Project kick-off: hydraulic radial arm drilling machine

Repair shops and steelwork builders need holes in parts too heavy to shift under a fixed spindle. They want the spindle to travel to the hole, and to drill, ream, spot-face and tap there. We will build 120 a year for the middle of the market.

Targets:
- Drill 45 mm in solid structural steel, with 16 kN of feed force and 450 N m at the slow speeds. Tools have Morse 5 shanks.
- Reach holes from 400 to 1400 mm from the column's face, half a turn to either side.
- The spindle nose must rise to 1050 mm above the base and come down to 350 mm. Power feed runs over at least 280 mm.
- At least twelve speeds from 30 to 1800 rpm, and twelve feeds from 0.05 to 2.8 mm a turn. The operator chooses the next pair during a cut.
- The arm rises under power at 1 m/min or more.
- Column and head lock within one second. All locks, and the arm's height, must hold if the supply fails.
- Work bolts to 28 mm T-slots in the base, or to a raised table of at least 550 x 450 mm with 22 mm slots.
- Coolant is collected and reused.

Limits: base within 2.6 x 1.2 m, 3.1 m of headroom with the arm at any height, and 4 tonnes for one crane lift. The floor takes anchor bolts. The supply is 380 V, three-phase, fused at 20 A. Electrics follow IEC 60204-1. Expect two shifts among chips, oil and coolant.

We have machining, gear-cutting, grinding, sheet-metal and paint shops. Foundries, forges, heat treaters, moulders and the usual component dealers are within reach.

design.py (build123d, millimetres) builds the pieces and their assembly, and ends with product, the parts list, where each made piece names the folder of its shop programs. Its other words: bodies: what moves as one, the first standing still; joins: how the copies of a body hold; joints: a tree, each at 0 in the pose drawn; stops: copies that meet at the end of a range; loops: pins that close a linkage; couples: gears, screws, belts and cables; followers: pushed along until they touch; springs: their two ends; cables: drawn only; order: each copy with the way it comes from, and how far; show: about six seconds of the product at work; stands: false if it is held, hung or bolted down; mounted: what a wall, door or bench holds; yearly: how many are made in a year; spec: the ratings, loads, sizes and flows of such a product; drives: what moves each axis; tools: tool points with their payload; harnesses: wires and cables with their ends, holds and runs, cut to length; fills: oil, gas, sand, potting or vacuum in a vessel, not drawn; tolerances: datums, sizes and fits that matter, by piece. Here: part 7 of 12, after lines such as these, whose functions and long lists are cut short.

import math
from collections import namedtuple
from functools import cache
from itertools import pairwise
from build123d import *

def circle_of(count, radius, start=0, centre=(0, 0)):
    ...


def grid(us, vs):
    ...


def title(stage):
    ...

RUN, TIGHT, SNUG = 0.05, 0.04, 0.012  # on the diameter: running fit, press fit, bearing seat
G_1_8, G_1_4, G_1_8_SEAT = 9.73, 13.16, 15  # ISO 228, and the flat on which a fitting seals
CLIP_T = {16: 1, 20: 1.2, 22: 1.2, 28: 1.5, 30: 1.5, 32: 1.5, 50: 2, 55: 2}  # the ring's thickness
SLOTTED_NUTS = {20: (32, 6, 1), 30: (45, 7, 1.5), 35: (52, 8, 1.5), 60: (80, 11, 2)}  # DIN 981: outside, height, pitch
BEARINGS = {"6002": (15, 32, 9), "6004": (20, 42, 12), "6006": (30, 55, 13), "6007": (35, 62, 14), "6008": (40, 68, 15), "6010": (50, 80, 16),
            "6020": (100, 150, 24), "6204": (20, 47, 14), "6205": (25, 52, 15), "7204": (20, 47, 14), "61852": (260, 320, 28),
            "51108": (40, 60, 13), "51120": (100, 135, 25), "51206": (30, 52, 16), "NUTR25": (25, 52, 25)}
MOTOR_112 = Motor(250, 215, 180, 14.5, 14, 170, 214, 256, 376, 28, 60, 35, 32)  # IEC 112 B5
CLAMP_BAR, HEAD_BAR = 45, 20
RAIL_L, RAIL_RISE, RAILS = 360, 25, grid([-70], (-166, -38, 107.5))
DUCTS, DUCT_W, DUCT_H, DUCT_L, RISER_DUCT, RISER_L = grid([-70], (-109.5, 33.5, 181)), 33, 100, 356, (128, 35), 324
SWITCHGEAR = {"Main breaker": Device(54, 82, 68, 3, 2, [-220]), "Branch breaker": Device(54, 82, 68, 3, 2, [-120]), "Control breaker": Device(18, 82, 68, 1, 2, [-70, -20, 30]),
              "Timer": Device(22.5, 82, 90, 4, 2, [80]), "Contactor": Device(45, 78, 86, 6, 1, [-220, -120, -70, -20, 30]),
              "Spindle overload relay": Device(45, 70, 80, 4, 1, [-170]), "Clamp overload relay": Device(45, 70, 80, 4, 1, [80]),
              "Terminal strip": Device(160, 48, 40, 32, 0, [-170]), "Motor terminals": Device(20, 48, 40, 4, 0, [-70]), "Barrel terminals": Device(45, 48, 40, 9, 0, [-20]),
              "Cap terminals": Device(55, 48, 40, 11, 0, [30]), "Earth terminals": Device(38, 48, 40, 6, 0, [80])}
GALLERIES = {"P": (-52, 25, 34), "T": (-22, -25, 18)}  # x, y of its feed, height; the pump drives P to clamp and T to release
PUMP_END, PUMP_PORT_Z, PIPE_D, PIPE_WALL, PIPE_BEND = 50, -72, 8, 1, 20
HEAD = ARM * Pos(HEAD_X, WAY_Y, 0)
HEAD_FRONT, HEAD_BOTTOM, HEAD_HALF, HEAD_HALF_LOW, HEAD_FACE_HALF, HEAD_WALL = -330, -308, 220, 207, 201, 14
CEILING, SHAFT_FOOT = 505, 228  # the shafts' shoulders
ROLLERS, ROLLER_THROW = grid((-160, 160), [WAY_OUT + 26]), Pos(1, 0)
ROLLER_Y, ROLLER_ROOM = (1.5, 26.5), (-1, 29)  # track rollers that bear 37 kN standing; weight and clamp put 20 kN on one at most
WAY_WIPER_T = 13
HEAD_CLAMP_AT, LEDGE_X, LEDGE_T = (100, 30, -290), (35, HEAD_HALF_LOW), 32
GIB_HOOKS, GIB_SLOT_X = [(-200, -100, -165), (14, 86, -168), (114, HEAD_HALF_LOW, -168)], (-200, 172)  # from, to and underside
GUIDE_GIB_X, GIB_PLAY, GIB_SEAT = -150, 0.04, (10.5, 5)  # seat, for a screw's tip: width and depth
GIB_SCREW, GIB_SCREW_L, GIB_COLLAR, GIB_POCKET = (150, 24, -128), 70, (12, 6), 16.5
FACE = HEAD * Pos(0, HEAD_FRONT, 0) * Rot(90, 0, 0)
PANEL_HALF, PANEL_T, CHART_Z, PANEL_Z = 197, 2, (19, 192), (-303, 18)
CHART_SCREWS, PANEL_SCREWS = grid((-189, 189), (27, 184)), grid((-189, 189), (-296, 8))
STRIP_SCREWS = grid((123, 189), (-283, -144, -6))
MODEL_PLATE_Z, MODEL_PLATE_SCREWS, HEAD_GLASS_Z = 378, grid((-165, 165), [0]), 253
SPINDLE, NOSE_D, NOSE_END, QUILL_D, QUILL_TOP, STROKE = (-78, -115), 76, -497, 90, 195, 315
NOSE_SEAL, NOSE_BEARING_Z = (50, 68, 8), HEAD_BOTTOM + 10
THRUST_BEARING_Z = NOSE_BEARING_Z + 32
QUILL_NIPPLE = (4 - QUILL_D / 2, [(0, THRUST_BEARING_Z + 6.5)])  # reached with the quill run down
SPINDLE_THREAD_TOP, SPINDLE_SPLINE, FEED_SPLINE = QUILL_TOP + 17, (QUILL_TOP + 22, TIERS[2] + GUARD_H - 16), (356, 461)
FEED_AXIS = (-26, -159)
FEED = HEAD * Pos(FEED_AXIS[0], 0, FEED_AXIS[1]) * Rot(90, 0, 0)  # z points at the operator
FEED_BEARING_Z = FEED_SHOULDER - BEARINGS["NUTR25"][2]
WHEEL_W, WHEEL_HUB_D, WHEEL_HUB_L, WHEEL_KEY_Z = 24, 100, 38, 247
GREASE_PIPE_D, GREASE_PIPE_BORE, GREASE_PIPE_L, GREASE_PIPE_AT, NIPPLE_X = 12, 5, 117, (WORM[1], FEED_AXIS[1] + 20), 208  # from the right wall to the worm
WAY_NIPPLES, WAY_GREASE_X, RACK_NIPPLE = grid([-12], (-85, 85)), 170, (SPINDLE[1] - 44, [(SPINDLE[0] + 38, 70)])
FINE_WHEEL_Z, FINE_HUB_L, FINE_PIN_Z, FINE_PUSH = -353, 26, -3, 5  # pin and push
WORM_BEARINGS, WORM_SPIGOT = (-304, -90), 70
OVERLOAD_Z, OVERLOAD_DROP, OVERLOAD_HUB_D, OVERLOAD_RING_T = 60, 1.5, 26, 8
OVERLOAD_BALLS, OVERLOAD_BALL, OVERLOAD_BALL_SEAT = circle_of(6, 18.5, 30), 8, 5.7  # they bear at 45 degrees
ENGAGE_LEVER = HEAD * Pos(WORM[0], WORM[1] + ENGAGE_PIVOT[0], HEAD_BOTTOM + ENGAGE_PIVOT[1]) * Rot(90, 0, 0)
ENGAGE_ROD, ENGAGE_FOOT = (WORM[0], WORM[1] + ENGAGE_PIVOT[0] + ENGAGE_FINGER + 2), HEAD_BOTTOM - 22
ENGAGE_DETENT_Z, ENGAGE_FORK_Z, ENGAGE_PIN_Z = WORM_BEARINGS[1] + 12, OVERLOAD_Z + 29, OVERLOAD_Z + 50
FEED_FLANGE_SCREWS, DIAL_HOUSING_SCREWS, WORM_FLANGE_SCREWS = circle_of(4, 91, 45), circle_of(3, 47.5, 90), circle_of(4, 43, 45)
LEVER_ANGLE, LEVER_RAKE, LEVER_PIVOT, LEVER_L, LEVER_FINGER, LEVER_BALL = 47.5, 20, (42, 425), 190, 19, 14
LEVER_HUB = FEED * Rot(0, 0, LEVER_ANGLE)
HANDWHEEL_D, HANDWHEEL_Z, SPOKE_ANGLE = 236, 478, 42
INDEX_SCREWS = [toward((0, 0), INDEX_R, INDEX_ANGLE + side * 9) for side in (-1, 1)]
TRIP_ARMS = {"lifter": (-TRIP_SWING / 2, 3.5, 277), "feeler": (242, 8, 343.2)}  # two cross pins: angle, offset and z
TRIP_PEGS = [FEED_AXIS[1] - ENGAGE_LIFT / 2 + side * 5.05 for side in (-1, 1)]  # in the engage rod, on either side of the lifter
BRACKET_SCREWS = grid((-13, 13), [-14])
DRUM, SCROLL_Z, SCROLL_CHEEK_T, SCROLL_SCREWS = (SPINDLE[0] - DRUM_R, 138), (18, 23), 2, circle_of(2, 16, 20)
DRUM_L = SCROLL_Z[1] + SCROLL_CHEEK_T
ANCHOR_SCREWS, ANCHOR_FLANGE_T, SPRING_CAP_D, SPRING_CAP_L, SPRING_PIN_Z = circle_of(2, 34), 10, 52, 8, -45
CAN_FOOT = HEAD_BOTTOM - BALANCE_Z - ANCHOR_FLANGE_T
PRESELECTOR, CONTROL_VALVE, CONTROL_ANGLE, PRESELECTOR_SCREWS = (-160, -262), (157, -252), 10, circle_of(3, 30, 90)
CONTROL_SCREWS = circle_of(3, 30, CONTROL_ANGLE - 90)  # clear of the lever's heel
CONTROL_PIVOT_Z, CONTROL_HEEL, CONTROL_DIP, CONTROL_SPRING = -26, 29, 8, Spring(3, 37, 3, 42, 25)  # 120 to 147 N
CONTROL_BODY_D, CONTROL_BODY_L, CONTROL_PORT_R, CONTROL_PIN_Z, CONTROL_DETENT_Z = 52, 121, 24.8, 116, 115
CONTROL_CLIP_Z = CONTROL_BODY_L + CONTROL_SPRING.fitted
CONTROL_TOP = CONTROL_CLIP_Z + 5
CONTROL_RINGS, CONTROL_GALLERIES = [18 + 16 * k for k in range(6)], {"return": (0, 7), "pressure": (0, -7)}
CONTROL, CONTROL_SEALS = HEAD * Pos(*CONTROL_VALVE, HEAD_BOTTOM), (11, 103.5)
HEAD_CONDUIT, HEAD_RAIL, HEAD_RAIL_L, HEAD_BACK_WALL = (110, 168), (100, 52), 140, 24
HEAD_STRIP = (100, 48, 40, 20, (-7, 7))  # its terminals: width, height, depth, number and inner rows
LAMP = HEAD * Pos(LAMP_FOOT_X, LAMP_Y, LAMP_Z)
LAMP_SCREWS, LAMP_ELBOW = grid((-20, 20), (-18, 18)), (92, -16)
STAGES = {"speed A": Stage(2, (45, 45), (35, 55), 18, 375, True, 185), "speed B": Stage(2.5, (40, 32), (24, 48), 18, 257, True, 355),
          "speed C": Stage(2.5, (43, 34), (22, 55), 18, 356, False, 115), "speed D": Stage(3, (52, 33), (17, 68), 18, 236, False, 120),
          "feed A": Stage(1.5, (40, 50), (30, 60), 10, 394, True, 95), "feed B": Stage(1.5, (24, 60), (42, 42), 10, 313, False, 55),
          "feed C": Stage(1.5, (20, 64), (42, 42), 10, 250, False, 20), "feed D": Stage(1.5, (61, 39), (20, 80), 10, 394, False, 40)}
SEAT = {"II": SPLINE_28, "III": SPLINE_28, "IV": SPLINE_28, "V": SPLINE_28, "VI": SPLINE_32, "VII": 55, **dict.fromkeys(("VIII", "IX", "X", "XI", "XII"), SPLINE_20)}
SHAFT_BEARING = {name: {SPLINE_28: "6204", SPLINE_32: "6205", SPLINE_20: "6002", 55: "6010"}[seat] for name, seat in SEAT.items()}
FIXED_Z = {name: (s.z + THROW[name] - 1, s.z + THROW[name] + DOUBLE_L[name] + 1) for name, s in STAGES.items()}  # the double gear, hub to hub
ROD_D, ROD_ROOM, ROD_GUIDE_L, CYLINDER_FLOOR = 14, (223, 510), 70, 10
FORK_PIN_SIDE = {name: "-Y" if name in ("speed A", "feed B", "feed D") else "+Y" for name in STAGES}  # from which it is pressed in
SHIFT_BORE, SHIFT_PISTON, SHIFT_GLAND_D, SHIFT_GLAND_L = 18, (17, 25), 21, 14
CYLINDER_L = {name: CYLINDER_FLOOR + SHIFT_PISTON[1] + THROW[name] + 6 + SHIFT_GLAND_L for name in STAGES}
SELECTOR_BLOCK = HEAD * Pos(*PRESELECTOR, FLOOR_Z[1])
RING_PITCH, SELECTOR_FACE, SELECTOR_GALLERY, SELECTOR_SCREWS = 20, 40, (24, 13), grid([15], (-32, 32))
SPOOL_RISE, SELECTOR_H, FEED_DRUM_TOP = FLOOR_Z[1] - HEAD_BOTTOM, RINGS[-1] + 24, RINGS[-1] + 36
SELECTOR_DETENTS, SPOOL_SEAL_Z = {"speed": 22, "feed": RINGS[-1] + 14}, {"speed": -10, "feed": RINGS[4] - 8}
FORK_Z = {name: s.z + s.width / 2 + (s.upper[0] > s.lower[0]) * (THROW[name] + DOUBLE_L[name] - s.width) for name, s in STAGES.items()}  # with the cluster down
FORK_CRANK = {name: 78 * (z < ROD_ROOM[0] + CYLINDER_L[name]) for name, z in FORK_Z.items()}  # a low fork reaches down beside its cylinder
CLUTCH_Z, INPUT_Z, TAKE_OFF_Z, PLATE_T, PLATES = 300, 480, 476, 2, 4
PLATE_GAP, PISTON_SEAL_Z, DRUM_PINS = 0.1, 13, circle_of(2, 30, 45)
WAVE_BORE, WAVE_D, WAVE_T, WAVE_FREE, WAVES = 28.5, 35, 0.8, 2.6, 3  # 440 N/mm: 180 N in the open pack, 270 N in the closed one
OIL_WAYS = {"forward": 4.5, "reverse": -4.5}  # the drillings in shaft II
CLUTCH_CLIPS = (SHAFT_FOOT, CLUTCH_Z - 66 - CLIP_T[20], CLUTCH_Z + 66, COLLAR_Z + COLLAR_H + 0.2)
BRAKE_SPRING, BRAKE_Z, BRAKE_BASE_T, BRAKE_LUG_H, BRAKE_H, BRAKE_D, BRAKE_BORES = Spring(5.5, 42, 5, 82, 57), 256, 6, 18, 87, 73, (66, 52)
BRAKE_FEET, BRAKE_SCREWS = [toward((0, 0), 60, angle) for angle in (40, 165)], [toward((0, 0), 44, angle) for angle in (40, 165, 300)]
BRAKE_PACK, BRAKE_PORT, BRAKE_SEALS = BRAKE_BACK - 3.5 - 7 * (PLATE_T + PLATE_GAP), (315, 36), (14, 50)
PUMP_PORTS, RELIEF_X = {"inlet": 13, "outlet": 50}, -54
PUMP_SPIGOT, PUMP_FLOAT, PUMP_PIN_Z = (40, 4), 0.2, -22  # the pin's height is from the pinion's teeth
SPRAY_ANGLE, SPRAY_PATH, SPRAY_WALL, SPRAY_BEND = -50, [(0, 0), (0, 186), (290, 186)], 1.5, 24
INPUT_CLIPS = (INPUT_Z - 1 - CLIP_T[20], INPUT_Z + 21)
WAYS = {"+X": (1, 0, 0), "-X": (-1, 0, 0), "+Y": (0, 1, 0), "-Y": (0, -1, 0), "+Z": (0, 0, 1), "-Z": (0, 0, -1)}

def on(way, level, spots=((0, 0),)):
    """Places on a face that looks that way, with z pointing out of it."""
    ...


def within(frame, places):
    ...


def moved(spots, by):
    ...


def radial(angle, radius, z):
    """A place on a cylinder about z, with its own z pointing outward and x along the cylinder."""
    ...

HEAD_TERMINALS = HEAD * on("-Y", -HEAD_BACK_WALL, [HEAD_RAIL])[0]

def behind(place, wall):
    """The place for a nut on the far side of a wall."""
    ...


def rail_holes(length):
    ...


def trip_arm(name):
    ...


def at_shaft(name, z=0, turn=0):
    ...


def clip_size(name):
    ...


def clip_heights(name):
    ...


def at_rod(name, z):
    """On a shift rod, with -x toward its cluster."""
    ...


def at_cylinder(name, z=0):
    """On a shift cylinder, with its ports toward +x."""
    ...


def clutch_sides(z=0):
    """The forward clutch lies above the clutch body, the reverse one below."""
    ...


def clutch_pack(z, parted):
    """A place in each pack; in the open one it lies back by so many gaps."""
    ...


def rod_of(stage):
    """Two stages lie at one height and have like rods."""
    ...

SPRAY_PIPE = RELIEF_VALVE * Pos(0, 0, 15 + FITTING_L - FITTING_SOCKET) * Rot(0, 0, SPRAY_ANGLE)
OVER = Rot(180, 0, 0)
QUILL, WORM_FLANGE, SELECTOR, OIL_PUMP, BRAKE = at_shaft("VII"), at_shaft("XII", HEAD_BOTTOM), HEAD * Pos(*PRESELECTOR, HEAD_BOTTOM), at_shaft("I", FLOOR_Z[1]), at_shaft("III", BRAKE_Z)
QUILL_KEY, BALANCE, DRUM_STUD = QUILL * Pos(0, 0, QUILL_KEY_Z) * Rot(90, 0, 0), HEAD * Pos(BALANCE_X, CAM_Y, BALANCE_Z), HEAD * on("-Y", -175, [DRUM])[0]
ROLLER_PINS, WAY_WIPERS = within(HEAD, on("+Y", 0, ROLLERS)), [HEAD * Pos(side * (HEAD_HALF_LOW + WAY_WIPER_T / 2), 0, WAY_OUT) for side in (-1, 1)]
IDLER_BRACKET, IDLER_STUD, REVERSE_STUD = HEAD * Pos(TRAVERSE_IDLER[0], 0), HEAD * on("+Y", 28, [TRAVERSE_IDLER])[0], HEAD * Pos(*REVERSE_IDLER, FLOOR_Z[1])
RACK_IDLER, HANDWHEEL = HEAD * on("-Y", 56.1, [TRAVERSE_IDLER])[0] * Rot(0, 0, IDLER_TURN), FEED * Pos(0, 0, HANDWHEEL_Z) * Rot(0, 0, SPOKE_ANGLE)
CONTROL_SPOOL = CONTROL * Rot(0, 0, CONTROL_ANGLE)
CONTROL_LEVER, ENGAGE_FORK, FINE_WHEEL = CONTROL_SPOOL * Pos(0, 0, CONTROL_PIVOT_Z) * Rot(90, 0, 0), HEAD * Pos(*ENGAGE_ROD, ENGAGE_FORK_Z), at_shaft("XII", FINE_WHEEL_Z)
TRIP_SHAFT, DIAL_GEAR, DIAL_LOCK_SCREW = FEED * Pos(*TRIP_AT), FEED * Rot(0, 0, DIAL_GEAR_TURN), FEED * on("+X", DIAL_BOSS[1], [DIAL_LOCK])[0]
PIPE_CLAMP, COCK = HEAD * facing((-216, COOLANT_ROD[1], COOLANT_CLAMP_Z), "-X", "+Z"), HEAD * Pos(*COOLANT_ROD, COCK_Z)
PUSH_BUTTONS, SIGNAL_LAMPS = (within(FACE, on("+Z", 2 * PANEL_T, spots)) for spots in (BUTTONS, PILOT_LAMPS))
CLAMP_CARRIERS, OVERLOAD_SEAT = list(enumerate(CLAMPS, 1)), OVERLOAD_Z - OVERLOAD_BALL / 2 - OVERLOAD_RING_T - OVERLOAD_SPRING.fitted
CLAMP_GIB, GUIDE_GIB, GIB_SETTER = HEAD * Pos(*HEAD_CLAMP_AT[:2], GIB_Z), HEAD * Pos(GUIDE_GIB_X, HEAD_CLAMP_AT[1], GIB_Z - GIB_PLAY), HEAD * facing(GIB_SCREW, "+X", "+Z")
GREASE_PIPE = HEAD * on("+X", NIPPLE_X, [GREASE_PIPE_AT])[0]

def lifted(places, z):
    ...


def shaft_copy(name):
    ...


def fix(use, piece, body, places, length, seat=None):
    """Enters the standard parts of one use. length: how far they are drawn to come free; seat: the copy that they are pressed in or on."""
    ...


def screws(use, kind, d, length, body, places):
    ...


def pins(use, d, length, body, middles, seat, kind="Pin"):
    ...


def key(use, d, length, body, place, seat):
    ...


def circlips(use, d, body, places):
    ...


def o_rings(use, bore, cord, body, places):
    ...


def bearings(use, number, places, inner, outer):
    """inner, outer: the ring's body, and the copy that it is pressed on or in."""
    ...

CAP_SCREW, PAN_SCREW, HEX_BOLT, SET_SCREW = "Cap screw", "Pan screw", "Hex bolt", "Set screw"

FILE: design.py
screws("head rail", PAN_SCREW, 5, 10, "head", within(HEAD_TERMINALS, on("+Z", 1, rail_holes(HEAD_RAIL_L))))
fix("clamp setting nut", "Thin nut M10", "head", within(HEAD, on("+X", HEAD_HALF_LOW, [GIB_SCREW[1:]])), 16)
screws("guide gib", SET_SCREW, 10, 45, "head", [GUIDE_GIB * Pos(0, 0, GIB_SEAT[1] - 45) * OVER])
fix("guide gib nut", "Thin nut M10", "head", within(HEAD, on("-Z", GIB_HOOKS[0][2], [(GUIDE_GIB_X, HEAD_CLAMP_AT[1])])), 6)
fix("head nipples", "Grease nipple M6", "head", [GREASE_PIPE, *within(HEAD, on("+X", NIPPLE_X, WAY_NIPPLES) + on("-Y", *RACK_NIPPLE))], 16)
for k, (way, pin, wiper) in enumerate(zip(("-X", "+X"), ROLLER_PINS, WAY_WIPERS), 1):
    bearings(f"roller {k}", "NUTR25", lifted([pin], ROLLER_Y[0]), ("head", None), (f"roller {k}", None))
    screws(f"roller pin {k}", SET_SCREW, 10, 45, "head", within(pin * ROLLER_THROW, on(way, WAYS[way][0] * (60 - RUN / 2), [(0, 66)])))
    screws(f"way wiper {k}", PAN_SCREW, 5, 20, "head", within(wiper, on(way, WAYS[way][0] * WAY_WIPER_T / 2, grid((12, 40), [10]))))
screws("idler bracket", CAP_SCREW, 8, 30, "head", within(IDLER_BRACKET, on("-Z", HEAD_BOTTOM - 14, BRACKET_SCREWS)))
circlips("idler clip", 16, "head", lifted([IDLER_STUD], DRUM_L + 3.2))
pins("traverse pinion", 5, 26, "handwheel", within(FEED, on("-Y", 0, [(0, -25)])), "Traverse shaft-1")
pins("handwheel", 6, 40, "handwheel", within(HANDWHEEL, on("+X", 0, [(0, 9)])), "Traverse shaft-1")
screws("chart panel", PAN_SCREW, 4, 10, "head", within(FACE, on("+Z", PANEL_T, CHART_SCREWS)))
screws("model plate", PAN_SCREW, 4, 10, "head", within(FACE, on("+Z", PANEL_T, moved(MODEL_PLATE_SCREWS, (0, MODEL_PLATE_Z)))))
screws("front panel", PAN_SCREW, 4, 10, "head", within(FACE, on("+Z", PANEL_T, PANEL_SCREWS)))
screws("button panel", PAN_SCREW, 3, 8, "head", within(FACE, on("+Z", 2 * PANEL_T, STRIP_SCREWS)))
fix("button nuts", "Ring nut M22", "head", [behind(place, PANEL_T) for place in PUSH_BUTTONS], 42)
fix("pilot lamp nuts", "Ring nut M8", "head", [behind(place, PANEL_T) for place in SIGNAL_LAMPS], 28)
screws("dial index", CAP_SCREW, 4, 12, "head", within(FACE, on("+Z", PANEL_T + 4, moved(INDEX_SCREWS, FEED_AXIS))))
screws("pipe clamp", CAP_SCREW, 6, 20, "head", lifted([PIPE_CLAMP], 47))
screws("lamp", CAP_SCREW, 5, 16, "head", within(LAMP, on("+X", 6, LAMP_SCREWS)))

# head: spindle, balance and feed works
bearings("nose", "6008", [QUILL * Pos(0, 0, NOSE_BEARING_Z + z) for z in (0, 15)], ("spindle", "Spindle-1"), ("quill", "Quill-1"))
bearings("spindle thrust", "51108", lifted([QUILL], THRUST_BEARING_Z), ("spindle", "Spindle-1"), ("quill", None))
bearings("tail", "6007", lifted([QUILL], QUILL_TOP - 14), ("spindle", "Spindle-1"), ("quill", "Quill-1"))
fix("spindle nuts", "Slotted nut KM7", "spindle", [QUILL * Pos(0, 0, QUILL_TOP + k * SLOTTED_NUTS[35][1]) for k in (0, 1)], SPINDLE_SPLINE[1] - QUILL_TOP)
fix("quill nipple", "Grease nipple M6", "quill", within(QUILL, on("-Y", *QUILL_NIPPLE)), 10)
circlips("drum clip", 16, "head", lifted([DRUM_STUD], DRUM_L + 3.2))
screws("scroll cheek", PAN_SCREW, 4, 10, "balance drum", within(DRUM_STUD, on("+Z", DRUM_L + 3.1, SCROLL_SCREWS)))
fix("balance nuts", "Thin nut M10", "spring eye", within(BALANCE, on("-Z", -6) + on("-Z", -11)), 40)
pins("balance stop", 6, 12, "spring eye", within(BALANCE, on("+Y", 0, [(0, SPRING_PIN_Z)])), "Spring eye-1")

screws("spring anchor", CAP_SCREW, 6, 20, "head", within(BALANCE, on("-Z", CAN_FOOT, ANCHOR_SCREWS)))
bearings("feed shaft", "NUTR25", lifted([FEED], FEED_BEARING_Z), ("feed shaft", "Feed shaft-1"), ("head", "Head housing-1"))
for name, z in (("inner hub", 270), ("outer hub", 320)):
    bearings(name, "6010", lifted([FEED], z), ("worm wheel", "Wheel hub-1"), ("head", "Feed flange-1"))
key("wheel key", 50, 36, "worm wheel", FEED * Pos(0, 0, WHEEL_KEY_Z), "Wheel hub-1")
circlips("hub clip", 50, "worm wheel", lifted([FEED], 336))
screws("feed flange", CAP_SCREW, 6, 16, "head", within(FEED, on("+Z", 333.5, FEED_FLANGE_SCREWS)))
screws("dial housing", CAP_SCREW, 5, 50, "head", within(FEED, on("+Z", 394.5, DIAL_HOUSING_SCREWS)))
for name in TRIP_ARMS:
    pins(f"trip {name}", 6, 40, "trip shaft", [TRIP_SHAFT * trip_arm(name)], "Trip shaft-1")
pins("trip pegs", 4, 22, "engage rod", within(HEAD * Pos(*ENGAGE_ROD), on("-Y", -7, grid([0], TRIP_PEGS))), "Engage rod-1")
circlips("feed shaft clip", 30, "feed shaft", lifted([FEED], 446 - CLIP_T[30]))
fix("lever hub nut", "Thin nut M24x1.5", "feed shaft", lifted([FEED], 462), 20)
pins("feed levers", 6, 40, "feed shaft", within(LEVER_HUB, on("+Y", 0, grid((LEVER_PIVOT[0], -LEVER_PIVOT[0]), [LEVER_PIVOT[1]]))), "Lever hub-1")
for name, z, seat in zip(("lower worm", "upper worm"), WORM_BEARINGS, ("Worm flange-1", "Head housing-1")):
    bearings(name, "7204", [at_shaft("XII", z)], ("worm", "Worm shaft-1"), ("head", seat))  # face to face; the lower one takes the feed's 4.5 kN
screws("worm flange", CAP_SCREW, 8, 30, "head", within(WORM_FLANGE, on("-Z", -17, WORM_FLANGE_SCREWS)))
pins("fine wheel", 4, 22, "worm", within(FINE_WHEEL, on("+X", 0, [(0, FINE_PIN_Z)])), "Worm shaft-1")
circlips("fine wheel clip", 16, "worm", lifted([FINE_WHEEL], -FINE_HUB_L - CLIP_T[16]))
fix("overload nuts", "Slotted nut KM4", "worm", [at_shaft("XII", OVERLOAD_SEAT - z) for z in (12, 6)], 115)
key("overload key", 16, 20, "worm", at_shaft("XII", OVERLOAD_Z - 17), "Worm shaft-1")
circlips("overload clip", 16, "worm", [at_shaft("XII", OVERLOAD_Z + 12)])
pins("engage sleeve", 5, 26, "shaft XII", within(at_shaft("XII", ENGAGE_PIN_Z), on("-Y", 0)), "Shaft XII-1")
pins("engage fork", 4, 22, "engage rod", within(ENGAGE_FORK, on("-X", 0)), "Engage rod-1")
pins("engage lever", 4, 22, "head", within(ENGAGE_LEVER, on("-X", 0)), "Worm flange-1")

# head: preselector and control valve
screws("preselector", CAP_SCREW, 4, 12, "head", within(SELECTOR, on("-Z", -3, PRESELECTOR_SCREWS)))
screws("preselector block", CAP_SCREW, 6, 20, "head", within(SELECTOR_BLOCK, on("+Z", 10, SELECTOR_SCREWS)))
o_rings("block seal", 38, 2, "head", lifted([SELECTOR_BLOCK], -10))
circlips("speed spool clip", 30, "speed dial", lifted([SELECTOR], 100.1))
o_rings("speed spool seal", 26.5, 2, "speed dial", lifted([SELECTOR_BLOCK], SPOOL_SEAL_Z["speed"]))
screws("speed dial", SET_SCREW, 5, 8, "speed dial", within(SELECTOR, on("-X", SNUG - 23, [(0, -27)])))
circlips("feed spool clip", 16, "feed dial", lifted([SELECTOR_BLOCK], FEED_DRUM_TOP))
o_rings("feed spool seal", 12.5, 2, "feed dial", lifted([SELECTOR_BLOCK], SPOOL_SEAL_Z["feed"]))
screws("feed dial", SET_SCREW, 5, 8, "feed dial", within(SELECTOR, on("-X", RUN / 2 - 16, [(0, -42.5)])))
screws("feed drum", SET_SCREW, 5, 8, "feed dial", within(SELECTOR_BLOCK, on("+X", 16 - RUN / 2, [(0, FEED_DRUM_TOP - 6)])))
screws("control valve", CAP_SCREW, 4, 12, "head", within(CONTROL, on("-Z", -3, CONTROL_SCREWS)))
o_rings("control seals", 26.5, 2, "control lever", [CONTROL * Pos(0, 0, z) for z in CONTROL_SEALS])
pins("control stop", 5, 26, "control lever", within(CONTROL_SPOOL, on("+X", 10, [(0, CONTROL_PIN_Z)])), "Control spool-1")
screws("control plugs", SET_SCREW, 6, 10, "control lever", within(CONTROL_SPOOL, on("+Z", CONTROL_TOP, CONTROL_GALLERIES.values())))
circlips("control clip", 30, "control lever", lifted([CONTROL], CONTROL_CLIP_Z))
pins("control pivot", 6, 40, "control lever", within(CONTROL_LEVER, on("+X", 0)), "Control spool-1")
pins("control heel", 5, 26, "control handle", within(CONTROL_LEVER, on("-Y", 5, [(0, -CONTROL_HEEL)])), "Control lever-1")

# head: gearbox
for name, number in SHAFT_BEARING.items():
    shaft = (f"shaft {name}", shaft_copy(name))
    bearings(f"{name} foot", number, [at_shaft(name, SHAFT_FOOT - BEARINGS[number][2])], shaft, ("head", None))
    bearings(f"{name} top", number, [at_shaft(name, CEILING)], shaft, ("head", None))
    circlips(f"{name} clips", clip_size(name), shaft[0], [at_shaft(name, z) for z in clip_heights(name)])
circlips("II end clips", 20, "shaft II", [at_shaft("II", z) for z in CLUTCH_CLIPS + INPUT_CLIPS])
key("input key", 20, 18, "shaft II", at_shaft("II", INPUT_Z + 10), "Shaft II-1")
screws("oil way plugs", SET_SCREW, 5, 8, "shaft II", within(at_shaft("II"), on("-Z", SHAFT_FOOT - BEARINGS["6204"][2], grid(OIL_WAYS.values(), [0]))))
for name, side, piston in zip(OIL_WAYS, clutch_sides(), clutch_pack(PISTON_SEAL_Z, 2 * PLATES)):
    bearings(f"{name} clutch", "6004", [side * Pos(0, 0, z) for z in (42, 54)], ("shaft II", "Shaft II-1"), (f"{name} clutch", f"{title(name)} clutch gear-1"))
    pins(f"{name} drum", 4, 10, f"{name} clutch", within(side, on("+Z", 47.5, DRUM_PINS)), f"Clutch drum-{1 + (name == 'reverse')}")
    o_rings(f"{name} outer seal", 62.5, 2, "shaft II", [piston])
    o_rings(f"{name} inner seal", 38, 2, "shaft II", [piston])
bearings("reverse idler", "6004", lifted([REVERSE_STUD], 7), ("head", None), ("reverse idler", "Reverse idler-1"))
circlips("reverse clip", 20, "head", lifted([REVERSE_STUD], 19))
key("sleeve key", 55, 50, "shaft VII", at_shaft("VII", sum(FIXED_Z["speed D"]) / 2), "Spindle sleeve-1")
pins("take-off gear", 6, 12, "shaft VII", within(QUILL, on("+X", 25, [(0, TAKE_OFF_Z + 6)])), "Spindle sleeve-1")
screws("motor pinion", SET_SCREW, 6, 10, "spindle motor", within(at_shaft("I", INPUT_Z), on("-X", -MOTOR_112.shaft / 2 - 10, [(0, 31)])))
pins("pump drive", 6, 40, "spindle motor", within(at_shaft("I", INPUT_Z), on("+Y", 0, [(0, PUMP_PIN_Z)])), "Motor pinion-1")
pins("pump shaft", 4, 22, "spindle motor", within(OIL_PUMP, on("+X", 0, [(0, 95)])), "Pump shaft-1")
screws("oil pump", CAP_SCREW, 6, 20, "head", within(OIL_PUMP, on("+Z", 10, circle_of(2, 43, 90))))
screws("spray plug", SET_SCREW, 6, 10, "head", within(SPRAY_PIPE, on("+X", SPRAY_PATH[2][0] + 2, [(0, SPRAY_PATH[2][1])])))
for name, bore, z in zip(("lower", "upper"), BRAKE_BORES, BRAKE_SEALS):
    o_rings(f"{name} brake seal", bore - 3.5, 2, "head", lifted([BRAKE], z))
screws("brake housing", CAP_SCREW, 6, 20, "head", within(BRAKE, on("+Z", BRAKE_LUG_H, BRAKE_SCREWS)))
screws("brake feet", CAP_SCREW, 8, 30, "head", within(BRAKE, on("+Z", BRAKE_LUG_H, BRAKE_FEET)))
for name in STAGES:
    pins(f"{name} fork", 4, 22, f"{name} rod", within(at_rod(name, FORK_Z[name] + FORK_CRANK[name]), on(FORK_PIN_SIDE[name], 0)), rod_of(name))
    o_rings(f"{name} piston seal", 14, 2, f"{name} rod", [at_rod(name, ROD_ROOM[0] + sum(SHIFT_PISTON) / 2)])
    o_rings(f"{name} gland seal", 14, 2, "head", [at_cylinder(name, CYLINDER_L[name] - SHIFT_GLAND_L / 2)])


# ================================================================ bill of materials
GREEN, BLACK, STEEL, BLACKENED, ZINC, GREY = "#35a35a paint", "black plastic", "steel", "blackened steel", "zinc steel", "light grey plastic"
IRON, HARD_IRON, MILD, FREE_CUTTING, C45 = "cast iron", "cast iron GJL-300", "mild steel S235", "free-cutting steel 11SMnPb30", "steel C45"
ALLOY, CASE_STEEL, NITRIDING, BRONZE, PANEL_SHEET = "alloy steel 42CrMo4", "case-hardening steel 20MnCr5", "nitriding steel 31CrMoV9", "bronze CuSn12", "aluminium 5052-H32"
PIPE_PITCH = {G_1_8: 0.907, G_1_4: 1.337}


def xyz(place, *offset):
    return [round(v, 3) for v in (place * Pos(*offset)).position]


def way_of(place, way="+Z"):
    """Where an axis of the place points."""
    return [round(v, 6) for v in (place * Pos(*WAYS[way])).position - place.position]


def thread(male, d, pitch, start, end, *places):
    return [{"male": male, "d": d, "pitch": pitch, "from": xyz(place, 0, 0, start), "to": xyz(place, 0, 0, end)} for place in places or [Pos()]]


def stud(d, pitch, length, *places):
    return thread(True, d, pitch or PIPE_PITCH[d], 0, -length, *places)


def tapped(d, pitch, depth, *places):
    return thread(False, d, pitch or PIPE_PITCH[d], 0, -depth, *places)


def made(material, finish, *names):
    return {name: {"folder": name.lower().replace(" ", "_").replace("-", "_"), "material": material, "finish": finish} for name in names}


def bought(text, finish, material, grams, *threads, **more):
    return {"bought": text, "finish": finish, "material": material, "grams": grams, **({"threads": sum(threads, [])} if threads else {}), **more}


def standard_piece(name):
    kind, _, size = name.rpartition(" ")
    listed = {CAP_SCREW: "ISO4762", PAN_SCREW: "ISO7045", HEX_BOLT: "ISO4017", SET_SCREW: "ISO4026", "Pin": "ISO2338", "Washer": "ISO7089", "Nut": "ISO4032", "Thin nut": "ISO4035", "Lock nut": "ISO7040"}
    if kind in listed:
        return {"bought": f"{listed[kind]} {size}", "finish": {PAN_SCREW: ZINC, "Pin": STEEL}.get(kind, BLACKENED)}
    if kind == "Hardened pin":
        return {"bought": f"hardened dowel pin ISO 8734 {size}", "finish": STEEL, "material": "bearing steel 100Cr6"}
    if kind == "O-ring":
        return {"bought": f"ORING {size}", "material": "rubber NBR"}
    if kind == "Key":
        return {"bought": f"parallel key DIN 6885 A {size}", "finish": STEEL, "material": C45}
    if kind.startswith("Bearing"):
        number = kind.split()[1]
        if len(number) == 4 and number[0] == "6":
            return {"bought": f"BEARING {number}"}
        form = {"5": "thrust ball", "6": "deep groove ball", "7": "40 degree angular contact ball", "N": "yoke track roller"}[number[0]]
        return {"bought": "{} bearing {}, {} x {} x {}".format(form, number, *BEARINGS[number]), "finish": STEEL, "material": "bearing steel 100Cr6"}
    d = int(size.lstrip("KM"))
    if kind == "Slotted nut":
        _, high, pitch = SLOTTED_NUTS[5 * d]
        return {"bought": f"slotted lock nut DIN 981 {size}", "finish": BLACKENED, "material": C45, "threads": thread(False, 5 * d, pitch, 0, high)}
    if kind == "Circlip":
        return {"bought": f"circlip DIN 471 {d} x {CLIP_T[d]}", "finish": BLACKENED, "material": "spring steel", "flexible": True}
    return {"Clip": bought(f"P-clip {d} mm, nylon", BLACK, "PA6", 2, flexible=True),
            "Grease nipple": bought(f"flush grease nipple DIN 3405 A M{d}x1", ZINC, FREE_CUTTING, 2, stud(d, 1, 6)),
            "Cable gland": bought(f"cable gland M{d}x1.5, polyamide", BLACK, "PA6", d, stud(d, 1.5, 10 + 2 * (d > 25))),
            "Gland nut": bought(f"gland lock nut M{d}x1.5, polyamide", BLACK, "PA6", 4, thread(False, d, 1.5, 0, 7)),
            "Ring nut": bought(f"panel ring nut M{d}x1", BLACK, "PA6", 2, thread(False, d, 1, 0, 4))}[kind]


MOTOR_NAMES = {"spindle": "three-phase motor IEC 112 B5, 4 kW, 380 V, 8.8 A, 1440 rpm", "lift": "three-phase motor IEC 90 B5, 1.5 kW, 380 V, 3.7 A, 1400 rpm, with spring-closed brake 10 N m and rectifier",
               "clamp": "three-phase motor IEC 80 B5, 0.75 kW, 380 V, 2 A, 1390 rpm"}
SWITCHGEAR_NAMES = {"Main breaker": ("circuit breaker, 3 poles, D 16 A, 400 V", 340), "Branch breaker": ("circuit breaker, 3 poles, D 10 A, 400 V", 340),
                    "Control breaker": ("circuit breaker, 1 pole, C 2 A, 230 V", 115), "Timer": ("off-delay timer relay 1 to 3 s, two change-over contacts, 110 V", 110),
                    "Contactor": ("contactor 12 A AC-3, coil 110 V, with two auxiliary contacts", 330), "Spindle overload relay": ("thermal overload relay 7 to 10 A on a rail base", 190),
                    "Clamp overload relay": ("thermal overload relay 1.6 to 2.5 A on a rail base", 190),
                    **{name: (f"row of {SWITCHGEAR[name].poles} spring terminal blocks for up to 4 mm2, 500 V", 8 * SWITCHGEAR[name].poles) for name in list(SWITCHGEAR)[7:]}}
MAIN_SWITCH_NAME, COOLANT_SWITCH_NAME = "rotary isolator switch 25 A, 400 V, lockable, with detent", "rotary cam switch 10 A, 400 V, with detent"
HINGE_NAME, LOCK_NAME, SLIP_RING_NAME = "lift-off side hinge 75 mm, with stop", "quarter-turn cabinet lock 22 mm, with detent", "slip ring, 4 x 25 A, 400 V"
LIMIT_SWITCH_NAME, DETENT_NAME = "plunger limit switch, M12 neck, two steps at 1.5 and 8.5 mm, 250 V 5 A, spring return, with lead", "ball spring plunger M8 x 16, strong spring 36 to 60 N, with thread-locking patch"
CLAMP_PUMP_NAME, OIL_PUMP_NAME = "reversible gear pump 4 cm3, 160 bar, with suction valves and strainer", "gear pump 4 cm3, 25 bar"
BUTTON_NAME, STOP_NAME = "push button 22 mm, white, spring return, 230 V 3 A", "push button 22 mm, red, spring return, 230 V 3 A"
SELECTOR_NAME, EMERGENCY_NAME = "selector switch 22 mm, three positions with detent, 230 V 3 A", "emergency stop button 22 mm, latching, 230 V 3 A"
COCK_NAME, LAMP_NAME = "coolant plug cock with 12 mm hose tail", "machine lamp 24 V 40 W on a friction joint"

PIECES = {
    **made(HARD_IRON, GREEN, "Base", "Inner column", "Arm", "Head housing", "Gearbox frame", "Gearbox cover"),
    **made(HARD_IRON, STEEL, "Outer column"),
    **made(IRON, GREEN, "Cap", "Cap lid", "Screw flange", "Oil tank", "Clamp body", "Idler bracket", "Dial housing"),
    **made(IRON, "grey paint", "Table"),
    **made(IRON, "black paint", "Oil band"),
    **made(IRON, STEEL, "Balance drum", "Control valve body", "Preselector body", "Preselector block", "Worm flange", "Feed flange", "Brake housing"),
    **made("ductile iron", STEEL, "Speed fork", "Cranked fork", "Feed fork", "Clamp gib", "Traverse idler"),
    **made(MILD, GREEN, "Switch door", "Hatch", "Clamp cover", "Tank lid", "Limit bracket", "Cabinet conduit bracket", "Arm conduit bracket", "Head conduit bracket"),
    **made("steel DC01", GREEN, "Cabinet", "Cabinet end", "Cabinet door"),
    **made("galvanised steel DX51D", ZINC, "Mounting plate"),
    **made(MILD, ZINC, "Strainer", "Switch holder", "Interlock bracket", "Scroll cheek"),
    **made(MILD, STEEL, "Grease pipe"),
    **made(MILD, BLACKENED, "Sump lid", "Wiper ring", "Nut flange", "Trip dog", "Brake base"),
    **made("structural steel S355", BLACKENED, "Clamp yoke"),
    **made(FREE_CUTTING, BLACKENED, "Clamp plug", "Stop sleeve", "Trip rod", "Spindle guard", "Spring anchor", "Spring cap", "Gib screw", "Dial nut"),
    **made(FREE_CUTTING, "chrome", "Pipe clamp", "Coolant rod", "Speed dial", "Feed dial", "Dial lock screw"),
    **made(FREE_CUTTING, STEEL, "Brush post", "Collar stay", "Rod guide", "Shift gland", "Speed cylinder", "Feed cylinder"),
    **made(C45, "chrome", "Control lever", "Engage lever", "Feed lever", "Lever hub", "Depth dial"),
    **made(C45, STEEL, "Upper way", "Lower way", "Rack", "Clamp stem", "Lever post", "Lift screw", "Slip plate", "Roller pin", "Idler stud", "Traverse pinion", "Traverse shaft",
           "Spindle spacer", "Reverse stud", "Spring eye", "Spring seat", "Engage rod", "Feed spool", "Pump shaft", "Stand pipe", "Oil thrower", "Clutch body", "Clutch piston", "Clutch drum",
           "Clutch backing plate", "Brake piston", "Dial gear", "Dial idler", "Dial idler pin", "Dial pinion", "Dial sleeve", "Trip shaft"),
    **made(ALLOY, BLACKENED, "Plate spring", "Column lever"),
    **made(ALLOY, STEEL, "Spindle", "Quill key", "Clamp piston", "Plunger", "Head plunger", "Toggle", "Toggle seat", "Thrust button", "Clamp washer", "Control spool", "Speed spool", "Feed drum",
           *(f"{title(name)} rod" for name in list(STAGES)[:-1])),
    **made(NITRIDING, STEEL, "Quill", "Feed shaft", *(shaft_copy(name)[:-2] for name in SEAT)),
    **made(CASE_STEEL, STEEL, "Lift pinion", "Lift countershaft", "Lift counter gear", "Lift gear", "Motor pinion", "Input gear", "Forward clutch gear", "Reverse clutch gear", "Reverse idler",
           "Forward gear", "Reverse gear", "Take-off gear", "Feed input gear", *(f"{title(name)} {gear}" for name in STAGES for gear in ("cluster", "double gear")),
           "Worm shaft", "Wheel hub", "Feed clutch", "Engage sleeve", "Overload lower half", "Overload upper half", "Overload ring"),
    **made("spring steel", BLACKENED, "Balance spring", "Overload spring", "Brake spring", "Control spring"),
    **made("spring steel", STEEL, "Inner clutch plate"),
    **made(BRONZE, "bronze", "Lift nut", "Safety nut", "Worm wheel", "Engage fork", "Oil collar"),
    **made("phosphor bronze", "bronze", "Outer clutch plate"),
    **made("copper", "copper", "Clamp pipe", "Release pipe", "Spray pipe"),
    **made("stainless steel 304", "stainless steel", "Coolant nozzle", "Nozzle tip"),
    **made(PANEL_SHEET, "aluminium", "Switch plate", "Name plate", "Rating plate", "Model plate", "Front panel"),
    **made(PANEL_SHEET, "white paint", "Chart panel", "Button panel"),
    **made("aluminium 6061-T6", "aluminium", "Manifold", "Dial index"),
    **made("acetal (POM)", BLACK, "Way wiper"),
    **made("felt", "felt", "Column wiper felt"),
    **made("rubber NBR", "black rubber", "Tank gasket"),
    **made("foam", "black rubber", "Switch door seal"),

    **{f"{title(name)} motor {part}": bought(MOTOR_NAMES[name], finish, material, grams) for name, case, shaft in (("spindle", 39000, 850), ("lift", 27000, 620), ("clamp", 15500, 400))
       for part, finish, material, grams in (("case", GREEN, IRON, case), ("shaft", STEEL, C45, shaft))},
    "Coolant pump": bought("immersion coolant pump 25 l/min, 380 V 90 W, with thermal protector", "black paint", IRON, 4500),
    "T-nut": bought("T-nut DIN 508 M24 x 28", BLACKENED, C45, 310, thread(False, 24, 3, -18, 18)),
    "Main switch": bought(MAIN_SWITCH_NAME, "yellow plastic", "PA6 V0", 45, stud(22, 1, 26)), "Main switch knob": bought(MAIN_SWITCH_NAME, "red plastic", "PA6 V0", 25),
    "Coolant switch": bought(COOLANT_SWITCH_NAME, GREY, "PA6 V0", 30, stud(22, 1, 26)), "Coolant switch knob": bought(COOLANT_SWITCH_NAME, BLACK, "PA6 V0", 12),
    "Contact block": bought("contact block for rotary switch, 3 poles, 25 A, 400 V", BLACK, "PA6 V0", 130),
    "Hinge pin leaf": bought(HINGE_NAME, GREEN, "zinc", 40), "Hinge door leaf": bought(HINGE_NAME, GREEN, "zinc", 30),
    "Slip ring core": bought(SLIP_RING_NAME, STEEL, MILD, 500), "Slip ring brushes": bought(SLIP_RING_NAME, "aluminium", "aluminium 6061-T6", 900),
    "Plug seal": bought("sealing ring DIN 7603 A 48 x 55 x 2", "copper", "copper", 10),
    "Limit switch": bought(LIMIT_SWITCH_NAME, BLACK, "PBT-GF30 V0", 55, thread(True, 12, 1, 0, 12)), "Limit switch plunger": bought(LIMIT_SWITCH_NAME, STEEL, "stainless steel 304", 10),
    "Hose elbow": bought("banjo elbow G1/8 for 8 mm hose, 100 bar", ZINC, FREE_CUTTING, 45, stud(G_1_8, 0, 7)),
    "Oil elbow": bought("banjo elbow G1/8 for 4 mm tube", "brass", "brass C360", 35, stud(G_1_8, 0, 7)),
    "Union": bought("compression union G1/8 for 8 mm tube, 100 bar", ZINC, FREE_CUTTING, 22, stud(G_1_8, 0, 7)),
    "Tube fitting": bought("push-in fitting G1/8 for 6 mm tube, 80 bar", "brass", "brass C360", 10, stud(G_1_8, 0, 7)),
    "Shaft seal": bought("radial shaft seal DIN 3760 30 x 47 x 7", "black rubber", "rubber NBR", 14),
    "Floor seal": bought("radial shaft seal DIN 3760 15 x 26 x 7", "black rubber", "rubber NBR", 5),
    "Nose seal": bought("radial shaft seal DIN 3760 50 x 68 x 8", "black rubber", "rubber NBR", 24),
    "Cabinet seal": bought("self-adhesive PU foam strip, by the metre", "black rubber", "foam", 40),
    "Friction disc": bought("sintered friction disc 32 x 80 x 1", "bronze", "sintered bronze", 30),
    "Disc spring pack": bought("two nested disc springs DIN 2093 A 40, 40 x 20.4 x 2.25", BLACKENED, "spring steel", 33),
    "Sight glass": bought("oil sight glass M33x1.5", "chrome", "aluminium 6061-T6", 40, stud(33, 1.5, 12)),
    "Filler plug": bought("filler and breather plug G1/4", BLACK, "PA6", 10, stud(G_1_4, 0, 7)),
    "Drain plug": bought("screw plug DIN 908 G1/4 with seal", ZINC, FREE_CUTTING, 13, stud(G_1_4, 0, 7)),
    "Manifold plug": bought("screw plug DIN 908 G1/8 with seal", ZINC, FREE_CUTTING, 7, stud(G_1_8, 0, 7)),
    "Access plug": bought("screw plug DIN 908 M16x1.5", ZINC, FREE_CUTTING, 18, stud(16, 1.5, 7)),
    "Hand oiler": bought("hand oil pump 0.25 l, two outlets", "white plastic", "PA6", 350),
    "Conduit gland": bought("conduit fitting M32x1.5", BLACK, "PA6", 35, stud(32, 1.5, 12)),
    "Door lock": bought(LOCK_NAME, "chrome", "zinc", 55, stud(22, 1, 22)), "Door lock knob": bought(LOCK_NAME, "black paint", "zinc", 45, thread(False, 5, 0.8, -24.8, -12)),
    "Door lock cam": bought("cam 45 mm for quarter-turn lock", ZINC, MILD, 20),
    "Earth stud": {"bought": "STUD M6x16"},
    "Standoff": bought("blind self-clinching standoff M6 x 14", ZINC, FREE_CUTTING, 11, thread(False, 6, 1, 14, 0.3)),
    "Rail post": bought("hexagon spacer M5 x 25, male and female", ZINC, FREE_CUTTING, 16, stud(5, 0.8, 8), tapped(5, 0.8, 10, Pos(0, 0, RAIL_RISE))),
    "Cabinet rail": bought(f"DIN rail 35 x 7.5, {RAIL_L} long", ZINC, MILD, 130), "Head rail": bought(f"DIN rail 35 x 7.5, {HEAD_RAIL_L} long", ZINC, MILD, 50),
    "Duct": bought(f"slotted wiring duct {DUCT_W} x {DUCT_H}, {DUCT_L} long", GREY, "PVC", 110), "Riser duct": bought(f"slotted wiring duct {DUCT_W} x {DUCT_H}, {RISER_L} long", GREY, "PVC", 110),
    "Transformer": bought("control transformer 160 VA, 380 V to 110 V and 24 V", "dark grey paint", "electrical steel M400-50A", 2900),
    **{name: bought(text, GREY, "PA6 V0", grams) for name, (text, grams) in SWITCHGEAR_NAMES.items()},
    "Head terminals": bought(f"row of {HEAD_STRIP[3]} spring terminal blocks 2.5 mm2, 500 V", GREY, "PA6 V0", 8 * HEAD_STRIP[3]),
    "Clamp pump case": bought(CLAMP_PUMP_NAME, "aluminium", "aluminium 6061-T6", 1300, tapped(G_1_8, 0, 9, *on("+X", PUMP_END, [(y, PUMP_PORT_Z) for _, y, _ in GALLERIES.values()]))),
    "Clamp pump rotor": bought(CLAMP_PUMP_NAME, STEEL, CASE_STEEL, 500),
    "Solenoid valve": bought("solenoid valve NG6, 4/2, shut at rest, spring return, 110 V 30 W", "dark grey paint", IRON, 1400),
    "Clamp relief valve": bought(f"cartridge relief valve M20x1.5, set to {CLAMP_BAR} bar", ZINC, FREE_CUTTING, 140, stud(20, 1.5, 13)),
    "Handwheel": bought(f"three-spoke handwheel {HANDWHEEL_D}, phenolic with steel hub", BLACK, "bakelite", 1200),
    "Fine feed wheel": bought("dished safety handwheel 120, phenolic with a free-running coupling hub", BLACK, "bakelite", 220),
    "Selector switch": bought(SELECTOR_NAME, "chrome", "PA6 V0", 40, stud(22, 1, 42)), "Selector knob": bought(SELECTOR_NAME, BLACK, "PA6 V0", 6),
    "Push button": bought(BUTTON_NAME, "chrome", "PA6 V0", 35, stud(22, 1, 42)), "Push button cap": bought(BUTTON_NAME, "white plastic", "PA6 V0", 4),
    "Stop button": bought(STOP_NAME, "chrome", "PA6 V0", 35, stud(22, 1, 42)), "Stop button cap": bought(STOP_NAME, "red plastic", "PA6 V0", 4),
    "Emergency stop": bought(EMERGENCY_NAME, "chrome", "PA6 V0", 45, stud(22, 1, 42)), "Emergency stop cap": bought(EMERGENCY_NAME, "red plastic", "PA6 V0", 15),
    "Pilot lamp": bought("LED pilot lamp 8 mm, 24 V 0.5 W", "green plastic", "PC", 4, stud(8, 1, 28)),
    "Coolant cock": bought(COCK_NAME, "chrome", "brass CW617N", 330, tapped(10, 1.5, 12), thread(False, 10, 1, -67, -55)), "Coolant cock plug": bought(COCK_NAME, "chrome", "brass CW617N", 70),
    "Lamp arm": bought(LAMP_NAME, "black paint", "aluminium A380", 220), "Lamp shade": bought(LAMP_NAME, "aluminium", "aluminium A380", 450),
    "Feed knob": bought("ball knob DIN 319 36 M10", BLACK, "bakelite", 32, tapped(10, 1.5, 15.8)),
    "Control knob": bought("ball knob DIN 319 30 M8", BLACK, "bakelite", 18, tapped(8, 1.25, 13.2)),
    "Engage knob": bought("ball knob DIN 319 22 M6", BLACK, "bakelite", 7, tapped(6, 1, 9.6)),
    "Overload ball": {"bought": f"BALL {OVERLOAD_BALL}"},
    "Detent": bought(DETENT_NAME, BLACKENED, FREE_CUTTING, 4, thread(True, 8, 1.25, 0.1, 16.1)), "Detent ball": bought(DETENT_NAME, STEEL, "bearing steel 100Cr6", 0.4),
    "Oil pump case": bought(OIL_PUMP_NAME, "dark grey paint", IRON, 1600, tapped(G_1_4, 0, 12, *(radial(180, 34, z) for z in PUMP_PORTS.values()))),
    "Oil pump rotor": bought(OIL_PUMP_NAME, STEEL, CASE_STEEL, 170),
    "Suction strainer": bought("suction strainer G1/4, 100 micron", "brass", "brass C360", 90, stud(G_1_4, 0, 9)),
    "Head relief valve": bought(f"in-line relief valve G1/4, set to {HEAD_BAR} bar", ZINC, FREE_CUTTING, 280, stud(G_1_4, 0, 9, *on("-X", -RELIEF_X - 34)), tapped(G_1_8, 0, 8, *on("+Y", 15), *on("+Z", 15))),
    "Wave washer": bought(f"wave spring washer {WAVE_BORE} x {WAVE_D} x {WAVE_T}, {WAVES} waves, {WAVE_FREE} high", BLACKENED, "spring steel", 2, flexible=True),
